After my visit to a distributor of work-at-height gear, I'd like us to design a rope fall arrester. It runs on a hanging safety rope beside a worker of up to 100 kg, who clips his harness to it.

**What they need**
- It follows him up and down by itself. In a fall it locks, with no more than 6 kN on his body. Ropes are sheathed, 9 to 13 mm, and often wet.
- It can be parked on any of these ropes for positioning work. Afterwards he frees it by hand or with a cord, once his weight is off.
- It goes on at any point of the rope, without tools and in gloves. No thumb force for laying in the rope may exceed 5 N. It must not open while he is clipped in, and users must not be able to take it apart.
- It carries a static pull of 15 kN.
- The standards are EN 353-2, EN 358 and EN 12841 type A.

**What it must fit**
- The harness carabiner has a 12 mm bar, and its 20 mm sleeve has to pass through.
- Closed, with its controls in any position, it fits a belt pouch 140 x 90 mm inside.
- It weighs at most 220 g, because it hangs on the rope and the worker tows it all day.

**Where it works:** outdoors, in rain and grit.

**Volume and cost:** 20,000 a year, at a works cost under 22 euros. The distributor sells against simple devices, so a clever but dear one is no use to him.

**Our side:** we are a pressing and machining shop for light metal hardware. Our saw can't hold a piece of bar cut shorter than half its width, so short pieces waste metal. Samples of each lot will be pull-tested and drop-tested.

## Design

## What a fall asks of it

Two loads matter: 6 kN in an arrest and 15 kN in the static test. The device must turn the worker's pull into a pinch on the rope, yet hardly touch the rope while he climbs. It also has to open sideways, since the rope's end is out of reach.

## Making the fall do the pinching

One way is a wheel that runs on the rope and trips a lock at speed. It adds a wheel, a pawl and their bearings, and can't be expected at 22 euros.

Another is a cam with the harness eye on its arm. To press with twice the load, a cam of 20 mm reach needs an arm of about 40 mm. That fits the pouch, but the carabiner then holds only the arm, and the cover needs a latch of its own.

I choose a body that rocks. The harness eye lies about 40 mm beside the rope. A fall pulls it down and the body tips. The taut rope bends round the tail of a lever and turns it, and the lever's toe presses the rope into a fixed anvil. I estimate a pinch of 1.6 to 1.95 times the load.

Teeth on the toe would grip slippery rope better, but they cut the sheath and stop the worker harder. Smooth faces let the rope slip a little, which limits the peak force. On wet rope they may not lock at all, so toe and anvil need blunt cross-ribs that don't narrow the channel, with a height found in drop tests, on wet rope for the grip and on dry rope for the peak. These may wear the sheath faster and bring the peak nearer to 6 kN.

## A cover that the carabiner locks

Lever and anvil sit between two plates. The front one swings about the lever's bolt, and its curved slot hooks under the head of the anvil's bolt. The 14 mm head overlaps the 10 mm slot by 2 mm on each side. When the plate is shut, the eyes of both plates line up and the carabiner through them is the latch. This saves a part, and the worker can't clip in properly with the cover open.

The eye is a rounded triangle of about 25 x 26 mm. A circle of 23 mm fits inside it, so the 20 mm sleeve passes.

## Plates: light, but with a strong lug

At 15 kN I put up to 2.66 x 15 = 40 kN on the lever bolt, about half of it in each plate. The front plate has only 5.1 mm of metal between the bolt hole and its edge. Shear-out there bears 2 planes x 6 mm x 5.9 mm x 330 MPa = 23 kN in aluminium 7075-T6, against 20 kN. A 4 mm plate would bear 16 kN, and 6061 at 6 mm about 15 kN, so both fail. The rear plate has more metal round this bolt and is 4 mm thick.

Steel loses on mass. The plates hold about 40 cm³. At half the thickness in steel they would weigh 160 g, which leaves 60 g for other pieces that need more than 80 g.

## A channel for 9 to 13 mm

The bolts stand 35.5 mm apart. The lever swings open by 59.5 degrees, and its hollow throat then clears the anvil's crest by 13.5 mm. The crest would still stand about 2 mm in the way of a straight 13 mm rope, so a round groove runs through it. The plates stay at least 14 mm apart.

The throat leaves 5.9 mm of wall beside the lever's 8 mm bore. This wall is the lever's weakest place.

A torsion spring of 0.8 mm wire lays the toe on the rope. Its rate is 190,000 x 0.8⁴ / (64 x 13 x 2.4) = 39 N·mm per radian. Wound up by 25 degrees when shut and 84.5 when open, it asks 0.7 to 2.3 N at the tail, 25.4 mm from the bolt.

## Hard bolts that stay shut

The lever bolt is 7.85 mm thick and sees 40,000 / (2 x 48.4 mm²) = 413 MPa of mean shear. Soft 304 would shear, so both bolts are stainless 420, hardened to 44 HRC. A 10 mm bolt would cut the front lug's wall to 4.1 mm.

Bending is worse than shear. Half the front plate and a quarter of the lever make an arm of 6.5 mm, and 20 kN x 6.5 mm = 130 N·m. The lever bolt bears at most 7.85³ / 6 mm³ x 1350 MPa = 109 N·m, so it must be thicker, with wider lugs round it in plates and lever, and the two bolts must stand further apart so that 13 mm rope still passes. The anvil bolt takes half the pinch from the front plate, 1.95 x 15 / 2 = 14.6 kN, or 95 N·m on the same arm. A 6.85 mm shank would bear only 72 N·m, so this one is 7.85 mm thick and bears 109 N·m. Its shoulder is 9.7 mm wide, to clamp the anvil, and its head and slot are wide to suit. The change at the lever bolt will cost some mass and room.

The nuts are round, without flats, and their crowns are punched into slots in the bolt tips. The nuts are 304, which can be staked where the hard bolts can't.

## Parking on any rope

An eccentric catch pushes on the back of the toe. Its edge rises from 8 to 13 mm from the pivot, so thick ropes meet it early in its swing and thin ones late. At its stop the toe is 7.5 mm from the anvil, which squeezes 9 mm rope. A wave washer under it holds it where the thumb leaves it.

The catch's teeth reach 29.5 mm from its pivot, and they set the outline: 125 x 78 mm at the worst points of the swing. A thumb lever 16 mm longer would leave the pouch.

For release, a 16 mm eye at the far end takes a cord. Pulling it rocks the body back.

## Shapes that this shop can make at 20,000 a year

- **Plates and catch** are blanked from strip. That asks for one thickness, round corners, and webs of at least 1.5 thicknesses beside the eyes. Fitting holes are drilled and reamed.
- **Lever and anvil** are slices of extruded 7075, faced to 14 mm and hard anodised. Forging would need dearer dies, and the bores, the recess and the groove would still be machined. The saw's limit means slices of about 23.5 and 25.5 mm, so 40 to 45 % is milled away. I accept that for the cheap tooling.
- **Bolts, nuts and the 304 rivet** are cold headed. The bolts are hardened afterwards.
- **The spring** is coiled from stainless spring wire.
- **Bought:** a slotted spring pin, ISO 8752 6 x 16, which keeps the anvil from turning, and a DIN 137 wave washer.

## Putting it together

1. Washer and catch go on the rear plate, and the rivet's tail is upset.
2. The anvil goes on with its bolt as a pilot. The spring pin is driven in from behind, then the nut is run on and staked.
3. The spring goes into the lever. Both are set on the rear plate over a slave pin, with the spring wound up.
4. The front plate swings in under the anvil bolt's head, and the lever bolt pushes the slave pin out. Its nut follows.

## Check against the brief

- **Rope 9 to 13 mm:** not shown at 13 mm. As drawn it passes, but only just: 13.5 mm at the crest and 14 mm between the plates. A straight 13 mm rope has well under 1 mm to spare, and tolerances and the swelling of wet rope still come off that. The new distance between the bolts must allow for both.
- **Follows by itself:** to be tested on each rope size.
- **Locking and 6 kN:** to be tested. I estimate that it needs a rope friction of 0.19 to 0.26, so wet or icy rope is the main doubt.
- **Wet rope:** not met. Smooth faces may not lock on it, and the height of the cross-ribs has still to be found.
- **15 kN:** not met on paper, because the lever bolt is too weak in bending, with 109 N·m against 130. The estimated margin is only 1.1 in the lever's wall and in the anvil bolt, about 1.2 in the front lug, and at least that in the rear plate at the anvil bolt. The pull test must also prove both bolts in bending.
- **Parking:** to be tested. On 12 and 13 mm rope the catch stops well short of its end position, which users must be taught.
- **Release:** not met with a cord, and to be tested by hand. In free travel the catch covers the release eye and must first be swung aside. A cord left in the eye would block its way back, so the eye or the catch's resting place has to move.
- **Thumb force under 5 N:** met at the lever, at most 2.3 N; the catch's force is to be tested.
- **Fitted anywhere on the rope, without tools:** met; the cover swings well past 90 degrees. Its use in gloves is to be tested.
- **Closed while clipped, and tamper-proof:** met, by the carabiner through both eyes and the staked round nuts. Square to the plates, the carabiner's 12 mm bar lets the cover turn only about 13 degrees, and somewhat further if it slants, with the anvil bolt still held in the slot.
- **Carabiner:** met; 23 mm for a 20 mm sleeve.
- **Pouch 140 x 90 mm:** met as drawn, 125 x 78 mm. That leaves 15 x 12 mm for the thicker lever bolt and its lugs.
- **220 g:** met as drawn, under 200 g. That leaves about 20 g for the same changes, whose mass is still to be worked out.
- **Rain and grit:** to be tested. The 420 bolts stand rain, but salt water less well than 304 would.
- **Standards:** to be tested.
- **22 euros:** not costed; that must be done before release, with the thicker bolt and the ribs included. The carabiner as latch, the lack of a wheel and the extruded slices serve it.

## Open points

The model that follows still has the thin lever bolt, the smooth faces and the cord's eye behind the catch. These and the missing costing hold up its release:
- **Strength:** the lever bolt and its lugs, and with them the distance between the bolts.
- **Grip on wet rope:** toe and anvil.
- **Release cord:** the place of its eye, or the catch's resting place.
- **Cost:** the costing, with these changes included.

design.py (build123d, millimetres) builds the pieces and their assembly, and ends with product, the parts list, where each made piece names the folder of its shop programs. Its other words: bodies: what moves as one, the first standing still; joins: how the copies of a body hold; joints: a tree, each at 0 in the pose drawn; after: joints that move first; holds_by: the pair that keeps a setting, or hand, or load; flexible: thin and springy; stops: copies that meet at the end of a range; springs: their two ends; order: each copy with the way it comes from, and how far; show: about six seconds of the product at work; stands: false if it is held, hung or bolted down; mounted: what a wall, door or bench holds; set: formed after fitting; carries: the load of its use; yearly: how many are made in a year; spec: the ratings, loads, sizes and flows of such a product; turn: leaves its place by turning; tolerances: datums, sizes and fits that matter, by piece.

FILE: design.py
"""Rocker-type fall arrester for rope of 9 to 13 mm, shut, with its catch at STOP.

Flat pieces lie in the XY plane, z toward the user. The plates' origin is the centre of their largest arc;
lever, anvil, catch and spring have theirs on their bolt or rivet.
"""
import math

from build123d import *


def polar(radius, angle, about=(0, 0)):
    return about[0] + radius * math.cos(math.radians(angle)), about[1] + radius * math.sin(math.radians(angle))


def turned(x, y, angle, about=(0, 0)):
    return polar(y, angle + 90, polar(x, angle, about))


# Plates
REAR_T = 4
FRONT_T = 6  # its lug takes up to 20 kN from the lever bolt in the 15 kN static test, and bears 23
EDGE_R = 1  # on plates, lever, anvil and catch
BODY_R = 33.2
EYE_END_X, EYE_END_R = 35.2, 22.8
RELEASE_X, RELEASE_END_R, RELEASE_D = -41, 15, 16
EYE_BASE_X, EYE_TIP_X, EYE_HALF = 31, 48.8, 12.8  # corners of the eye, for an EN 362 carabiner
EYE_BASE_R, EYE_SIDE_R, EYE_CORNER_R = 15, 17.5, 5
LEVER_AT = (-22.8, 7.8)
BOLT_SPAN, BOLT_ANGLE = 35.5, -35.5
ANVIL_AT = polar(BOLT_SPAN, BOLT_ANGLE, LEVER_AT)
CATCH_AT = (-37.3, -12.7)
SLOT_W, SLOT_SWEEP = 10, 75
CHIN_R, HOOK_R = 13, 5

# Lever; circles are (x, y, radius), and a negative radius is a hollow
CORE_W = 14  # lever and anvil
END_PLAY = 0.6
AXLE_D = 8  # a larger one would weaken the front plate's lug
BOSS_R = 11  # stops the catch at GO
KNEE = (-6.4, -3, 4)
TAIL = (0.4, 25.4, 2.9)
WAIST = (13.2, 23, -10)
THROAT = (46.1, 19.2, -40)  # lets the thickest rope pass; its wall beside the bore is the lever's lug
TOE_L, TOE_ANGLE, TOE_R = 20.3, -43.5, 4  # pinches the rope with 1.6 to 1.95 times the load
TOE = (*polar(TOE_L, TOE_ANGLE), TOE_R)
HEEL = (*polar(17.5, -49), 4.5)  # the catch bears here
TOE_BACK = (-2.7, -22.9, -12)  # clears the catch at GO
HUB_D = 11  # stands in the spring's coil, and bears on the axle right up to the rear plate
RECESS_W, RECESS_DEEP, LEG_SLOT_FROM = 2.4, 3.5, 3
RECESS_D = HUB_D + 2 * RECESS_W
WINDOW_ANGLE, WINDOW_DEEP = 180, 1.5  # room for the spring's fixed leg

# Anvil: x runs up the rope, y toward the lever
ROPE_ANGLE = BOLT_ANGLE + 90
LOWER_TIP = (-22.3, 7.2, 2.9)
APEX = (0, 0, 7.5)
PIN_ON_ANVIL = (19, 1.5)
UPPER_TIP = (*PIN_ON_ANVIL, 6)
CREST = (0.3, 8, 4)  # the toe rests on its flank without rope, and can't wedge or pass
HOLLOW = (-13.1, 27.3, -19)  # takes the pinched rope
GROOVE_D, GROOVE_Y = 12.7, 9.4  # through the crest, so that 13 mm rope runs straight
PIN_AT = turned(*PIN_ON_ANVIL, ROPE_ANGLE, ANVIL_AT)

# Catch: an eccentric with thumb teeth
CATCH_T = 2.5  # thin ropes pass in front of it
PIVOT_D = 5
LOBE = (0.7, 2.7, 5.2)  # meets the heel on ropes over 11 mm
CATCH_CORNER = (2, -14.6, 6.3)
CATCH_SHOULDER = (17.8, -10, 3)
CATCH_NECK = (18.1, -2.9, -4)  # clears the toe
CATCH_HUMP = (3.2, -2.8, 10.7)  # meets the heel on thinner ropes, and at its stop squeezes 9 mm rope to 7.5
THUMB_AT, THUMB_R, TOOTH_H = (12.6, -15.6), 9.5, 1.4
TEETH, TOOTH_FIRST, TOOTH_STEP = 7, -123, 17
TOOTH_TIP_R, GULLET_R = 0.4, 0.8
RIM_TO_TIP = 1.7  # from the smooth face's rim to the tips of the teeth, which lie behind it

# Bolts and nuts
BOLT_HRC = 44  # hardened through and tempered, for 1350 MPa or more
HEAD_D = 14
HEAD_RIM, HEAD_H, RIM_R = 0.8, 2.4, 0.4
SHOULDER_D, SHANK_D = 9.7, 8  # of the anvil bolt, which takes up to 95 N·m in the 15 kN static test, and bears 109
ROOT_R, MOUTH = 0.2, 0.15  # radius under each step, and the chamfer of the holes that clears it
FIT = 0.15  # comes off the shanks, and leaves room for heading and anodising
SHANK_SHORT = 0.3  # the anvil bolt's shank ends inside the rear plate
LEAD_IN = 0.3
THREAD_D, THREAD_PITCH = 5, 0.8  # M5
DRIVE_W, DRIVE_DEEP = 1.2, 1.6  # slot in the tip, for an ISO 2380 blade that holds the bolt against its nut
LUG, DENT_L = 0.7, 1.3  # a punch then stakes the nut's crown into both ends of that slot
NUT_CHAMFER = 0.5
NUT_H, NUT_RIM, NUT_CROWN_D = 6, 3, 7
NUT_RELIEF_D, NUT_RELIEF_DEEP = 5.6, 1.1  # clears the thread's run-out

# Catch rivet, and its wave washer DIN 137 A, M5, which is drawn flat in the gap that squeezes it
RIVET_HEAD_D = 9
RIVET_HEAD_RIM, RIVET_HEAD_H = 1, 1.6
RIVET_TAIL_D, RIVET_HOLE_D = 3.5, 3.6
RIVET_SET_D, RIVET_SET_H = 5.5, 1.5
WASHER_BORE, WASHER_D, WASHER_T, WASHER_GAP = 5.3, 10, 0.5, 0.7

PIN_D, PIN_L, PIN_WALL, PIN_CHAMFER, PIN_SLOT = 6, 16, 1.2, 1.3, 0.72
PIN_DEEP = PIN_L - PIN_CHAMFER - REAR_T  # bottomed in the anvil, it bears on the whole of the rear plate

# Torsion spring
WIRE_D = 0.8
COIL_R, COIL_TURNS, COIL_PITCH = 6.5, 2.25, 1  # wound up, it still clears the hub
COIL_H = COIL_TURNS * COIL_PITCH
FIXED_LEG = 13.5
LEVER_LEG = 9
HOOK_L, HOOK_BEND_R, HOOK_HOLE_D = 3.5, 1.2, 1.3
HOOK_HOLE_DEEP = 7.5  # from the lever's rear face
PRELOAD = 25  # degrees
FIXED_HOOK, LEVER_HOOK = (-FIXED_LEG, COIL_R), (COIL_R, -LEVER_LEG)
SPRING_HOLE_AT = turned(*FIXED_HOOK, 0, LEVER_AT)

# Levels, from the back of the rear plate
LEVER_Z = REAR_T + END_PLAY / 4
FRONT_Z = REAR_T + CORE_W + END_PLAY / 2
HEAD_Z = REAR_T + CORE_W + FRONT_T + END_PLAY
CATCH_Z = REAR_T + WASHER_GAP
RIVET_Z = CATCH_Z + CATCH_T
TIP_Z = -HEAD_Z - NUT_H  # from under a bolt's head
COIL_Z = REAR_T + 0.7

PLATE_OPEN, LEVER_OPEN, CATCH_GO, CATCH_STOP = 266.7, -59.5, -180.8, 4.3


def belt(circles):
    """The face inside a line that runs anticlockwise round the circles, along their common tangents."""
    tangents = []
    for (x0, y0, r0), (x1, y1, r1) in zip(circles, circles[1:] + circles[:1]):
        normal = math.degrees(math.atan2(y1 - y0, x1 - x0) - math.acos((r0 - r1) / math.hypot(x1 - x0, y1 - y0)))
        tangents.append((Vector(polar(r0, normal, (x0, y0))), Vector(polar(r1, normal, (x1, y1)))))
    with BuildSketch() as profile:
        with BuildLine():
            for (start, end), (onward, _) in zip(tangents, tangents[1:] + tangents[:1]):
                Line(start, end)
                TangentArc(end, onward, tangent=end - start)
        make_face()
    return profile.sketch


def eye():
    with BuildSketch() as opening:
        with BuildLine():
            RadiusArc((EYE_BASE_X, -EYE_HALF), (EYE_BASE_X, EYE_HALF), EYE_BASE_R)
            RadiusArc((EYE_BASE_X, EYE_HALF), (EYE_TIP_X, 0), EYE_SIDE_R)
            RadiusArc((EYE_TIP_X, 0), (EYE_BASE_X, -EYE_HALF), EYE_SIDE_R)
        make_face()
        fillet(opening.vertices(), EYE_CORNER_R)
    return opening.sketch


def rear_profile():
    body = (0, 0, BODY_R)
    with BuildSketch() as profile:
        add(belt([(EYE_END_X, 0, EYE_END_R), body, (RELEASE_X, 0, RELEASE_END_R), body]))
        add(eye(), mode=Mode.SUBTRACT)
        with Locations((RELEASE_X, 0)):
            Circle(RELEASE_D / 2, mode=Mode.SUBTRACT)
    return profile.sketch


def front_profile():
    """The slot is an arc about the lever bolt; its end seats on the anvil bolt's shoulder."""
    seat = BOLT_ANGLE - math.degrees((SLOT_W - SHOULDER_D) / 2 / BOLT_SPAN)
    with BuildSketch() as profile:
        add(belt([(EYE_END_X, 0, EYE_END_R), (0, 0, BODY_R)]))
        with BuildLine(mode=Mode.PRIVATE) as swing:
            CenterArc(LEVER_AT, BOLT_SPAN, seat, -SLOT_SWEEP)
        SlotArc(swing.wire(), SLOT_W, mode=Mode.SUBTRACT)
        chin, hook = profile.vertices().sort_by(Axis.X)[:2]
        fillet(chin, CHIN_R)
        fillet(profile.vertices().sort_by_distance(hook)[0], HOOK_R)
        add(eye(), mode=Mode.SUBTRACT)
    return profile.sketch


def lever_profile():
    return belt([TAIL, KNEE, (0, 0, BOSS_R), TOE_BACK, HEEL, TOE, THROAT, WAIST])


def anvil_profile():
    return belt([LOWER_TIP, APEX, UPPER_TIP, CREST, HOLLOW])


def catch_profile():
    """Lobe and hump are the eccentric that holds the lever's toe on the rope."""
    thumb = []
    for k in range(TEETH):
        angle = TOOTH_FIRST + k * TOOTH_STEP
        thumb.append((*polar(THUMB_R - TOOTH_TIP_R, angle, THUMB_AT), TOOTH_TIP_R))
        thumb.append((*polar(THUMB_R - TOOTH_H + GULLET_R, angle + TOOTH_STEP / 2, THUMB_AT), -GULLET_R))
    run_in = (*polar(THUMB_R + GULLET_R / 2, TOOTH_FIRST - TOOTH_STEP / 2, THUMB_AT), -GULLET_R)
    return belt([LOBE, CATCH_CORNER, run_in, *thumb, CATCH_SHOULDER, CATCH_NECK, CATCH_HUMP])


def catch_face():
    return belt([LOBE, CATCH_CORNER, (*THUMB_AT, THUMB_R - RIM_TO_TIP), CATCH_SHOULDER, CATCH_NECK, CATCH_HUMP])


def make_rear_plate():
    with BuildPart() as plate:
        extrude(rear_profile(), REAR_T, dir=(0, 0, 1))
        fillet(plate.edges().filter_by(Plane.XY), EDGE_R)
        for at, d in ((LEVER_AT, AXLE_D), (ANVIL_AT, SHANK_D), (PIN_AT, PIN_D), (CATCH_AT, RIVET_HOLE_D), (SPRING_HOLE_AT, HOOK_HOLE_D)):
            with Locations(at):
                Hole(d / 2)
    return plate.part


def make_front_plate():
    with BuildPart() as plate:
        extrude(front_profile(), FRONT_T, dir=(0, 0, 1))
        fillet(plate.edges().filter_by(Plane.XY), EDGE_R)
        with Locations((*LEVER_AT, FRONT_T)):
            CounterSinkHole(AXLE_D / 2, AXLE_D / 2 + MOUTH, counter_sink_angle=90)
    return plate.part


def make_lever():
    with BuildPart() as lever:
        extrude(lever_profile(), CORE_W, dir=(0, 0, 1))
        fillet(lever.edges().filter_by(Plane.XY), EDGE_R)
        Hole(AXLE_D / 2)
        with BuildSketch():  # recess for the coil and the leg that drives the lever
            Circle(RECESS_D / 2)
            with Locations((COIL_R, -(LEG_SLOT_FROM + LEVER_LEG) / 2)):
                SlotCenterToCenter(LEVER_LEG - LEG_SLOT_FROM, RECESS_W, rotation=90)
            Circle(HUB_D / 2, mode=Mode.SUBTRACT)
        extrude(amount=RECESS_DEEP, mode=Mode.SUBTRACT)
        with BuildSketch():  # window for the fixed leg
            with Locations(polar(BOSS_R, WINDOW_ANGLE)):
                Rectangle(2 * BOSS_R, RECESS_D, WINDOW_ANGLE)
            Circle(HUB_D / 2, mode=Mode.SUBTRACT)
        extrude(amount=WINDOW_DEEP, mode=Mode.SUBTRACT)
        with Locations(Pos(*LEVER_HOOK) * Rot(180, 0, 0)):
            Hole(HOOK_HOLE_D / 2, HOOK_HOLE_DEEP)
    return lever.part


def make_anvil():
    with BuildPart() as anvil:
        extrude(anvil_profile(), CORE_W, dir=(0, 0, 1))
        fillet(anvil.edges().filter_by(Plane.XY), EDGE_R)
        with Locations((0, 0, CORE_W)):
            CounterSinkHole(SHANK_D / 2, SHANK_D / 2 + MOUTH, counter_sink_angle=90)
        with Locations(Pos(*PIN_ON_ANVIL) * Rot(180, 0, 0)):
            Hole(PIN_D / 2, PIN_DEEP)
        with BuildSketch(Plane.YZ.offset(HOLLOW[0])):  # rope groove
            with Locations((GROOVE_Y + GROOVE_D / 2, CORE_W / 2)):
                Circle(GROOVE_D / 2)
        extrude(amount=UPPER_TIP[0] - HOLLOW[0], mode=Mode.SUBTRACT)
    return anvil.part


def make_catch():
    with BuildPart() as catch:
        extrude(catch_face(), CATCH_T, dir=(0, 0, 1))
        fillet(catch.edges().group_by(Axis.Z)[-1], EDGE_R)
        extrude(catch_profile(), CATCH_T - EDGE_R, dir=(0, 0, 1))
        Hole(PIVOT_D / 2)
    return catch.part


def stud(head_d, rim, high, steps, roots=()):
    """A shallow domed head on z = 0, and below it the steps (radius, z) down to the tip, rounded at the roots."""
    with BuildPart() as part:
        with BuildSketch(Plane.XZ) as half:
            with BuildLine():
                Polyline((head_d / 2, rim), (head_d / 2, 0), *steps, (0, steps[-1][1]), (0, high))
                TangentArc((0, high), (head_d / 2, rim), tangent=(1, 0))
            make_face()
            fillet(half.vertices().sort_by_distance((head_d / 2, rim))[0], RIM_R)
            for root in roots:
                fillet(half.vertices().sort_by_distance(root)[0], ROOT_R)
        revolve(axis=Axis.Z)
    return part.part


def shank_end(diameter, z):
    """Steps (radius, z) from a fitted shank, over its lead-in, to the thread."""
    radius = (diameter - FIT) / 2
    return [(radius, z + LEAD_IN), (radius - LEAD_IN, z), (THREAD_D / 2, z)]


def lever_bolt_steps():
    return [((AXLE_D - FIT) / 2, 0), *shank_end(AXLE_D, -HEAD_Z)]


def anvil_bolt_steps():
    seat = -FRONT_T - END_PLAY
    return [(SHOULDER_D / 2, 0), (SHOULDER_D / 2, seat), ((SHANK_D - FIT) / 2, seat), *shank_end(SHANK_D, SHANK_SHORT - HEAD_Z)]


def inside_corners(steps):
    return [step for above, step in zip([(HEAD_D / 2, 0), *steps], steps) if step[1] == above[1]]


def bolt(steps):
    tip = [(THREAD_D / 2, TIP_Z + LEAD_IN), (THREAD_D / 2 - LEAD_IN, TIP_Z)]
    with BuildPart() as part:
        add(stud(HEAD_D, HEAD_RIM, HEAD_H, steps + tip, roots=inside_corners(steps)))
        with Locations((0, 0, TIP_Z)):
            Box(HEAD_D, DRIVE_W, 2 * DRIVE_DEEP, mode=Mode.SUBTRACT)
    return part.part


def make_lever_bolt():
    """One diameter runs through both plates; the nut seats on its end, and leaves lever and front plate free."""
    return bolt(lever_bolt_steps())


def make_anvil_bolt():
    """Its short shoulder clamps the anvil, and takes the front plate's slot."""
    return bolt(anvil_bolt_steps())


def nut_dome():
    return Edge.make_tangent_arc((NUT_CROWN_D / 2, NUT_H), (1, -0.3), (HEAD_D / 2, NUT_RIM))


def make_domed_nut(staked=True):
    """Without flats, so that a user can't undo it: a collet runs it on to 2.5 Nm."""
    bore, relief = THREAD_D / 2, NUT_RELIEF_D / 2
    with BuildPart() as nut:
        with BuildSketch(Plane.XZ):
            with BuildLine():
                Polyline((HEAD_D / 2, NUT_RIM), (HEAD_D / 2, 0), (relief, 0), (relief, NUT_RELIEF_DEEP),
                         (bore, NUT_RELIEF_DEEP), (bore, NUT_H - NUT_CHAMFER), (bore + NUT_CHAMFER, NUT_H), (NUT_CROWN_D / 2, NUT_H))
                add(nut_dome())
            make_face()
        revolve(axis=Axis.Z)
        if staked:
            with Locations((0, 0, NUT_H - NUT_CHAMFER)), PolarLocations(bore, 2):
                Box(2 * LUG, DRIVE_W, LUG, align=(Align.CENTER, Align.CENTER, Align.MAX))
                Box(2 * DENT_L, DRIVE_W, NUT_H, align=(Align.CENTER, Align.CENTER, Align.MIN), mode=Mode.SUBTRACT)
    return nut.part


def rivet_steps(tail=None):
    """As set; or, with the length of a plain tail, as it comes from the header."""
    shoulder, shank, seat = (PIVOT_D - FIT) / 2, RIVET_TAIL_D / 2, REAR_T - RIVET_Z
    upset = [(shank, -RIVET_Z), (RIVET_SET_D / 2, -RIVET_Z), (RIVET_SET_D / 2, -RIVET_Z - RIVET_SET_H / 2), (shank, -RIVET_Z - RIVET_SET_H)]
    return [(shoulder, 0), (shoulder, seat), (shank, seat), *([(shank, -RIVET_Z - tail)] if tail else upset)]


def make_catch_rivet(tail=None):
    """Its shoulder sets how far the wave washer is squeezed."""
    return stud(RIVET_HEAD_D, RIVET_HEAD_RIM, RIVET_HEAD_H, rivet_steps(tail))


def make_torsion_spring():
    """From the hook in the rear plate, clockwise round the coil, to the hook in the lever: opening winds it up."""
    with BuildPart() as spring:
        with BuildLine() as path:
            FilletPolyline((*FIXED_HOOK, -HOOK_L), FIXED_HOOK, (0, COIL_R), radius=HOOK_BEND_R)
            add(Edge.make_helix(COIL_PITCH, COIL_H, COIL_R, lefthand=True).rotate(Axis.Z, 90))
            FilletPolyline((COIL_R, 0, COIL_H), (*LEVER_HOOK, COIL_H), (*LEVER_HOOK, COIL_H + HOOK_L), radius=HOOK_BEND_R)
        with BuildSketch(Plane((*FIXED_HOOK, -HOOK_L))):
            Circle(WIRE_D / 2)
        sweep(path=path.wire(), is_frenet=True)
    return spring.part


def make_spring_pin():
    """As fitted: free, it is 0.4 to 0.7 larger than its holes."""
    with BuildPart() as pin:
        with Locations((0, 0, PIN_L / 2)):
            Cylinder(PIN_D / 2, PIN_L)
            chamfer(pin.edges().filter_by(GeomType.CIRCLE), PIN_CHAMFER, PIN_WALL / 2)
            Cylinder(PIN_D / 2 - PIN_WALL, PIN_L, mode=Mode.SUBTRACT)
        with Locations((0, -PIN_D / 2, PIN_L / 2)):
            Box(PIN_SLOT, PIN_D, PIN_L, mode=Mode.SUBTRACT)
    return pin.part


def make_wave_washer():
    with BuildPart() as washer:
        with BuildSketch():
            Circle(WASHER_D / 2)
            Circle(WASHER_BORE / 2, mode=Mode.SUBTRACT)
        extrude(amount=WASHER_T)
    return washer.part


# The arrester hangs upright, its front toward -y
UPRIGHT = Pos(0, 0, THUMB_R - THUMB_AT[1] - CATCH_AT[1]) * Rot(90, 0, 0)


def place(at, z, angle=0):
    return UPRIGHT * Pos(*at, z) * Rot(0, 0, angle)


def point(at, z):
    return list(place(at, z).position)


if __name__ == "__main__":
    nut = make_domed_nut()
    assembly = Compound(children=[
        UPRIGHT * make_rear_plate(),  # Rear plate-1
        place((0, 0), FRONT_Z) * make_front_plate(),  # Front plate-1
        place(LEVER_AT, LEVER_Z) * make_lever(),  # Lever-1
        place(ANVIL_AT, REAR_T, ROPE_ANGLE) * make_anvil(),  # Anvil-1
        place(CATCH_AT, CATCH_Z) * make_catch(),  # Catch-1
        place(LEVER_AT, HEAD_Z) * make_lever_bolt(),  # Lever bolt-1
        place(ANVIL_AT, HEAD_Z) * make_anvil_bolt(),  # Anvil bolt-1
        *[place(at, 0) * Rot(180, 0, 0) * nut for at in (LEVER_AT, ANVIL_AT)],  # Domed nut, thread lock
        place(CATCH_AT, RIVET_Z) * make_catch_rivet(),  # Catch rivet-1
        place(CATCH_AT, REAR_T + (WASHER_GAP - WASHER_T) / 2) * make_wave_washer(),  # Wave washer-1
        place(LEVER_AT, COIL_Z) * make_torsion_spring(),  # Torsion spring-1
        place(PIN_AT, -PIN_CHAMFER, ROPE_ANGLE) * make_spring_pin(),  # Spring pin-1
    ])

FRONT, BACK = [0, -1, 0], [0, 1, 0]
ORANGE = {"material": "aluminium 7075-T6", "finish": "#b2391a anodised aluminium"}
GREY = {"material": "aluminium 7075-T6", "finish": "#5f605c anodised aluminium"}
STAINLESS = {"material": "stainless steel 304", "finish": "stainless steel"}
SPRING_STEEL = {**STAINLESS, "material": "stainless spring steel 301"}
M5 = {"d": THREAD_D, "pitch": THREAD_PITCH}
BOLT = {**STAINLESS, "material": "stainless steel 420", "threads": [{**M5, "male": True, "from": [0, 0, TIP_Z], "to": [0, 0, -THREAD_PITCH - HEAD_Z]}]}
NUT_THREAD = [{**M5, "male": False, "from": [0, 0, NUT_RELIEF_DEEP], "to": [0, 0, NUT_H - NUT_CHAMFER]}]
ARREST_N = 6000  # the most that EN 353-2 allows in a fall
FALL = [1, 0, -0.45]  # the body rocks over until the eye hangs under the lever's tail
TAIL_N, TAIL_WAY = 1.1 * ARREST_N, [-1, 0, -0.1]  # the rope bends round the tail
PINCH_N, PINCH_WAY = 1.95 * ARREST_N, [1, 0, -0.4]  # the toe presses the rope into the anvil
AXLE_N, AXLE_WAY = 2.66 * ARREST_N, [-1, 0, 0.25]  # both together, with the rope's friction
NUT_1, NUT_2 = "Domed nut, thread lock-1", "Domed nut, thread lock-2"

product = {
    "name": "Rope fall arrester",
    "yearly": 20000,

    "pieces": {
        "Rear plate": {"folder": "rear_plate", **ORANGE},
        "Front plate": {"folder": "front_plate", **ORANGE},
        "Lever": {"folder": "lever", **GREY},
        "Anvil": {"folder": "anvil", **GREY},
        "Catch": {"folder": "catch", **GREY, "material": "aluminium 6061-T6"},
        "Lever bolt": {"folder": "lever_bolt", **BOLT},
        "Anvil bolt": {"folder": "anvil_bolt", **BOLT},
        "Domed nut, thread lock": {"folder": "domed_nut", **STAINLESS, "set": True, "threads": NUT_THREAD},
        "Catch rivet": {"folder": "catch_rivet", **STAINLESS, "set": True},
        "Torsion spring": {"folder": "torsion_spring", **SPRING_STEEL, "flexible": True},
        "Wave washer": {"bought": "DIN137 M5", **SPRING_STEEL},
        "Spring pin": {"bought": "slotted spring pin ISO 8752 6 x 16, heavy duty, martensitic stainless, 13 kN in single shear", **STAINLESS, "material": "stainless steel 420", "grams": 2.1},
    },
    "bodies": {"frame": ["Rear plate-1"], "cover": ["Front plate-1"], "lever": ["Lever-1"], "catch": ["Catch-1"]},
    "joins": [["Catch rivet-1", "Rear plate-1", "stake"], [NUT_1, "Lever bolt-1", "stake"], [NUT_2, "Anvil bolt-1", "stake"],
              ["Spring pin-1", "Rear plate-1", "press"], ["Spring pin-1", "Anvil-1", "press"]],

    "joints": [
        # The hand swings the cover; in use the carabiner through both eyes holds it shut
        {"name": "cover", "type": "hinge", "on": "frame", "moves": "cover", "at": point(LEVER_AT, FRONT_Z), "axis": FRONT, "range": [0, PLATE_OPEN], "holds_by": "hand"},
        # The ranges of lever and catch are those without rope; in use the rope ends them sooner
        {"name": "lever", "type": "hinge", "on": "frame", "moves": "lever", "at": point(LEVER_AT, LEVER_Z), "axis": FRONT, "range": [LEVER_OPEN, 0], "after": {"catch": CATCH_GO}},
        {"name": "catch", "type": "hinge", "on": "frame", "moves": "catch", "at": point(CATCH_AT, CATCH_Z), "axis": FRONT, "range": [CATCH_GO, CATCH_STOP], "holds_by": ["Wave washer-1", "Catch-1"]},
    ],
    "stops": [
        {"joint": "cover", "at": 0, "between": ["Front plate-1", "Anvil bolt-1"]},
        {"joint": "cover", "at": PLATE_OPEN, "between": ["Front plate-1", "Anvil bolt-1"]},
        {"joint": "lever", "at": 0, "between": ["Lever-1", "Anvil-1"]},
        {"joint": "lever", "at": LEVER_OPEN, "between": ["Lever-1", "Catch-1"]},
        {"joint": "catch", "at": CATCH_GO, "between": ["Catch-1", "Lever-1"]},
        {"joint": "catch", "at": CATCH_STOP, "between": ["Catch-1", "Anvil-1"]},
    ],
    "springs": [{"copy": "Torsion spring-1", "from": ["frame", point(SPRING_HOLE_AT, COIL_Z - HOOK_L)],
                 "to": ["lever", point(turned(*LEVER_HOOK, 0, LEVER_AT), COIL_Z + COIL_H + HOOK_L)]}],
    "order": [
        {"put": ["Rear plate-1"]},
        {"put": ["Wave washer-1"], "from": FRONT, "travel": 10},
        {"put": ["Catch-1"], "from": FRONT, "travel": 10},
        {"put": ["Catch rivet-1"], "from": FRONT, "travel": 20},
        {"put": ["Anvil-1"], "from": FRONT, "travel": 20},
        {"put": ["Anvil bolt-1"], "from": FRONT, "travel": 35},  # it lines the anvil up for the pin
        {"put": ["Spring pin-1"], "from": BACK, "travel": 25},
        {"put": [NUT_2], "from": BACK, "travel": 12},
        {"group": "sprung lever", "steps": [{"put": ["Lever-1"]}, {"put": ["Torsion spring-1"], "from": BACK, "travel": 15}]},
        {"put": ["@sprung lever"], "from": FRONT, "travel": 25},  # over a slave pin; the spring is wound up by PRELOAD as it is hooked in
        {"put": ["Front plate-1"], "from": FRONT, "travel": 15, "turn": {"at": point(LEVER_AT, FRONT_Z), "axis": FRONT, "angle": 90}},
        {"put": ["Lever bolt-1"], "from": FRONT, "travel": 35},
        {"put": [NUT_1], "from": BACK, "travel": 12},
    ],
    "show": [
        {"move": {"catch": CATCH_GO}, "seconds": 1.2},
        {"move": {"cover": 140}, "seconds": 1.2},
        {"move": {"lever": LEVER_OPEN}, "seconds": 0.8},
        {"move": {"lever": 0}, "seconds": 0.5},
        {"move": {"catch": 0}, "seconds": 1.2},
        {"move": {"cover": 0}, "seconds": 1.2},
    ],
    "stands": False,
    "mounted": ["Anvil-1"],  # it hangs on the rope that lever and anvil pinch between them
    "carries": [{"on": ["Rear plate-1", "Front plate-1"], "newtons": ARREST_N, "way": FALL}],
    "spec": {
        "size": [114, 33, 74], "grams": 195, "use": "held, outdoor", "celsius": [-30, 60], "drop_mm": 1500,
        "loads": [
            {"on": "Rear plate-1", "newtons": ARREST_N / 2, "way": FALL, "at": point((EYE_TIP_X, 0), REAR_T / 2)},
            {"on": "Front plate-1", "newtons": ARREST_N / 2, "way": FALL, "at": point((EYE_TIP_X, 0), FRONT_Z + FRONT_T / 2)},
            {"on": "Lever-1", "newtons": TAIL_N, "way": TAIL_WAY, "at": point(turned(*TAIL[:2], 0, LEVER_AT), LEVER_Z + CORE_W / 2)},
            {"on": "Anvil-1", "newtons": PINCH_N, "way": PINCH_WAY, "at": point(turned(HOLLOW[0] / 2, GROOVE_Y, ROPE_ANGLE, ANVIL_AT), REAR_T + CORE_W / 2)},
            {"on": "Lever bolt-1", "newtons": AXLE_N, "way": AXLE_WAY, "at": point(LEVER_AT, LEVER_Z + CORE_W / 2)},
        ],
    },
    "tolerances": {  # the rivet's shoulder sets the wave washer's squeeze
        "Catch rivet": {"datums": [[PIVOT_D * 0.7, 0, 0]], "features": [{"at": [(RIVET_TAIL_D + PIVOT_D) / 4, 0, REAR_T - RIVET_Z], "place": 0.07}]},
    },
}
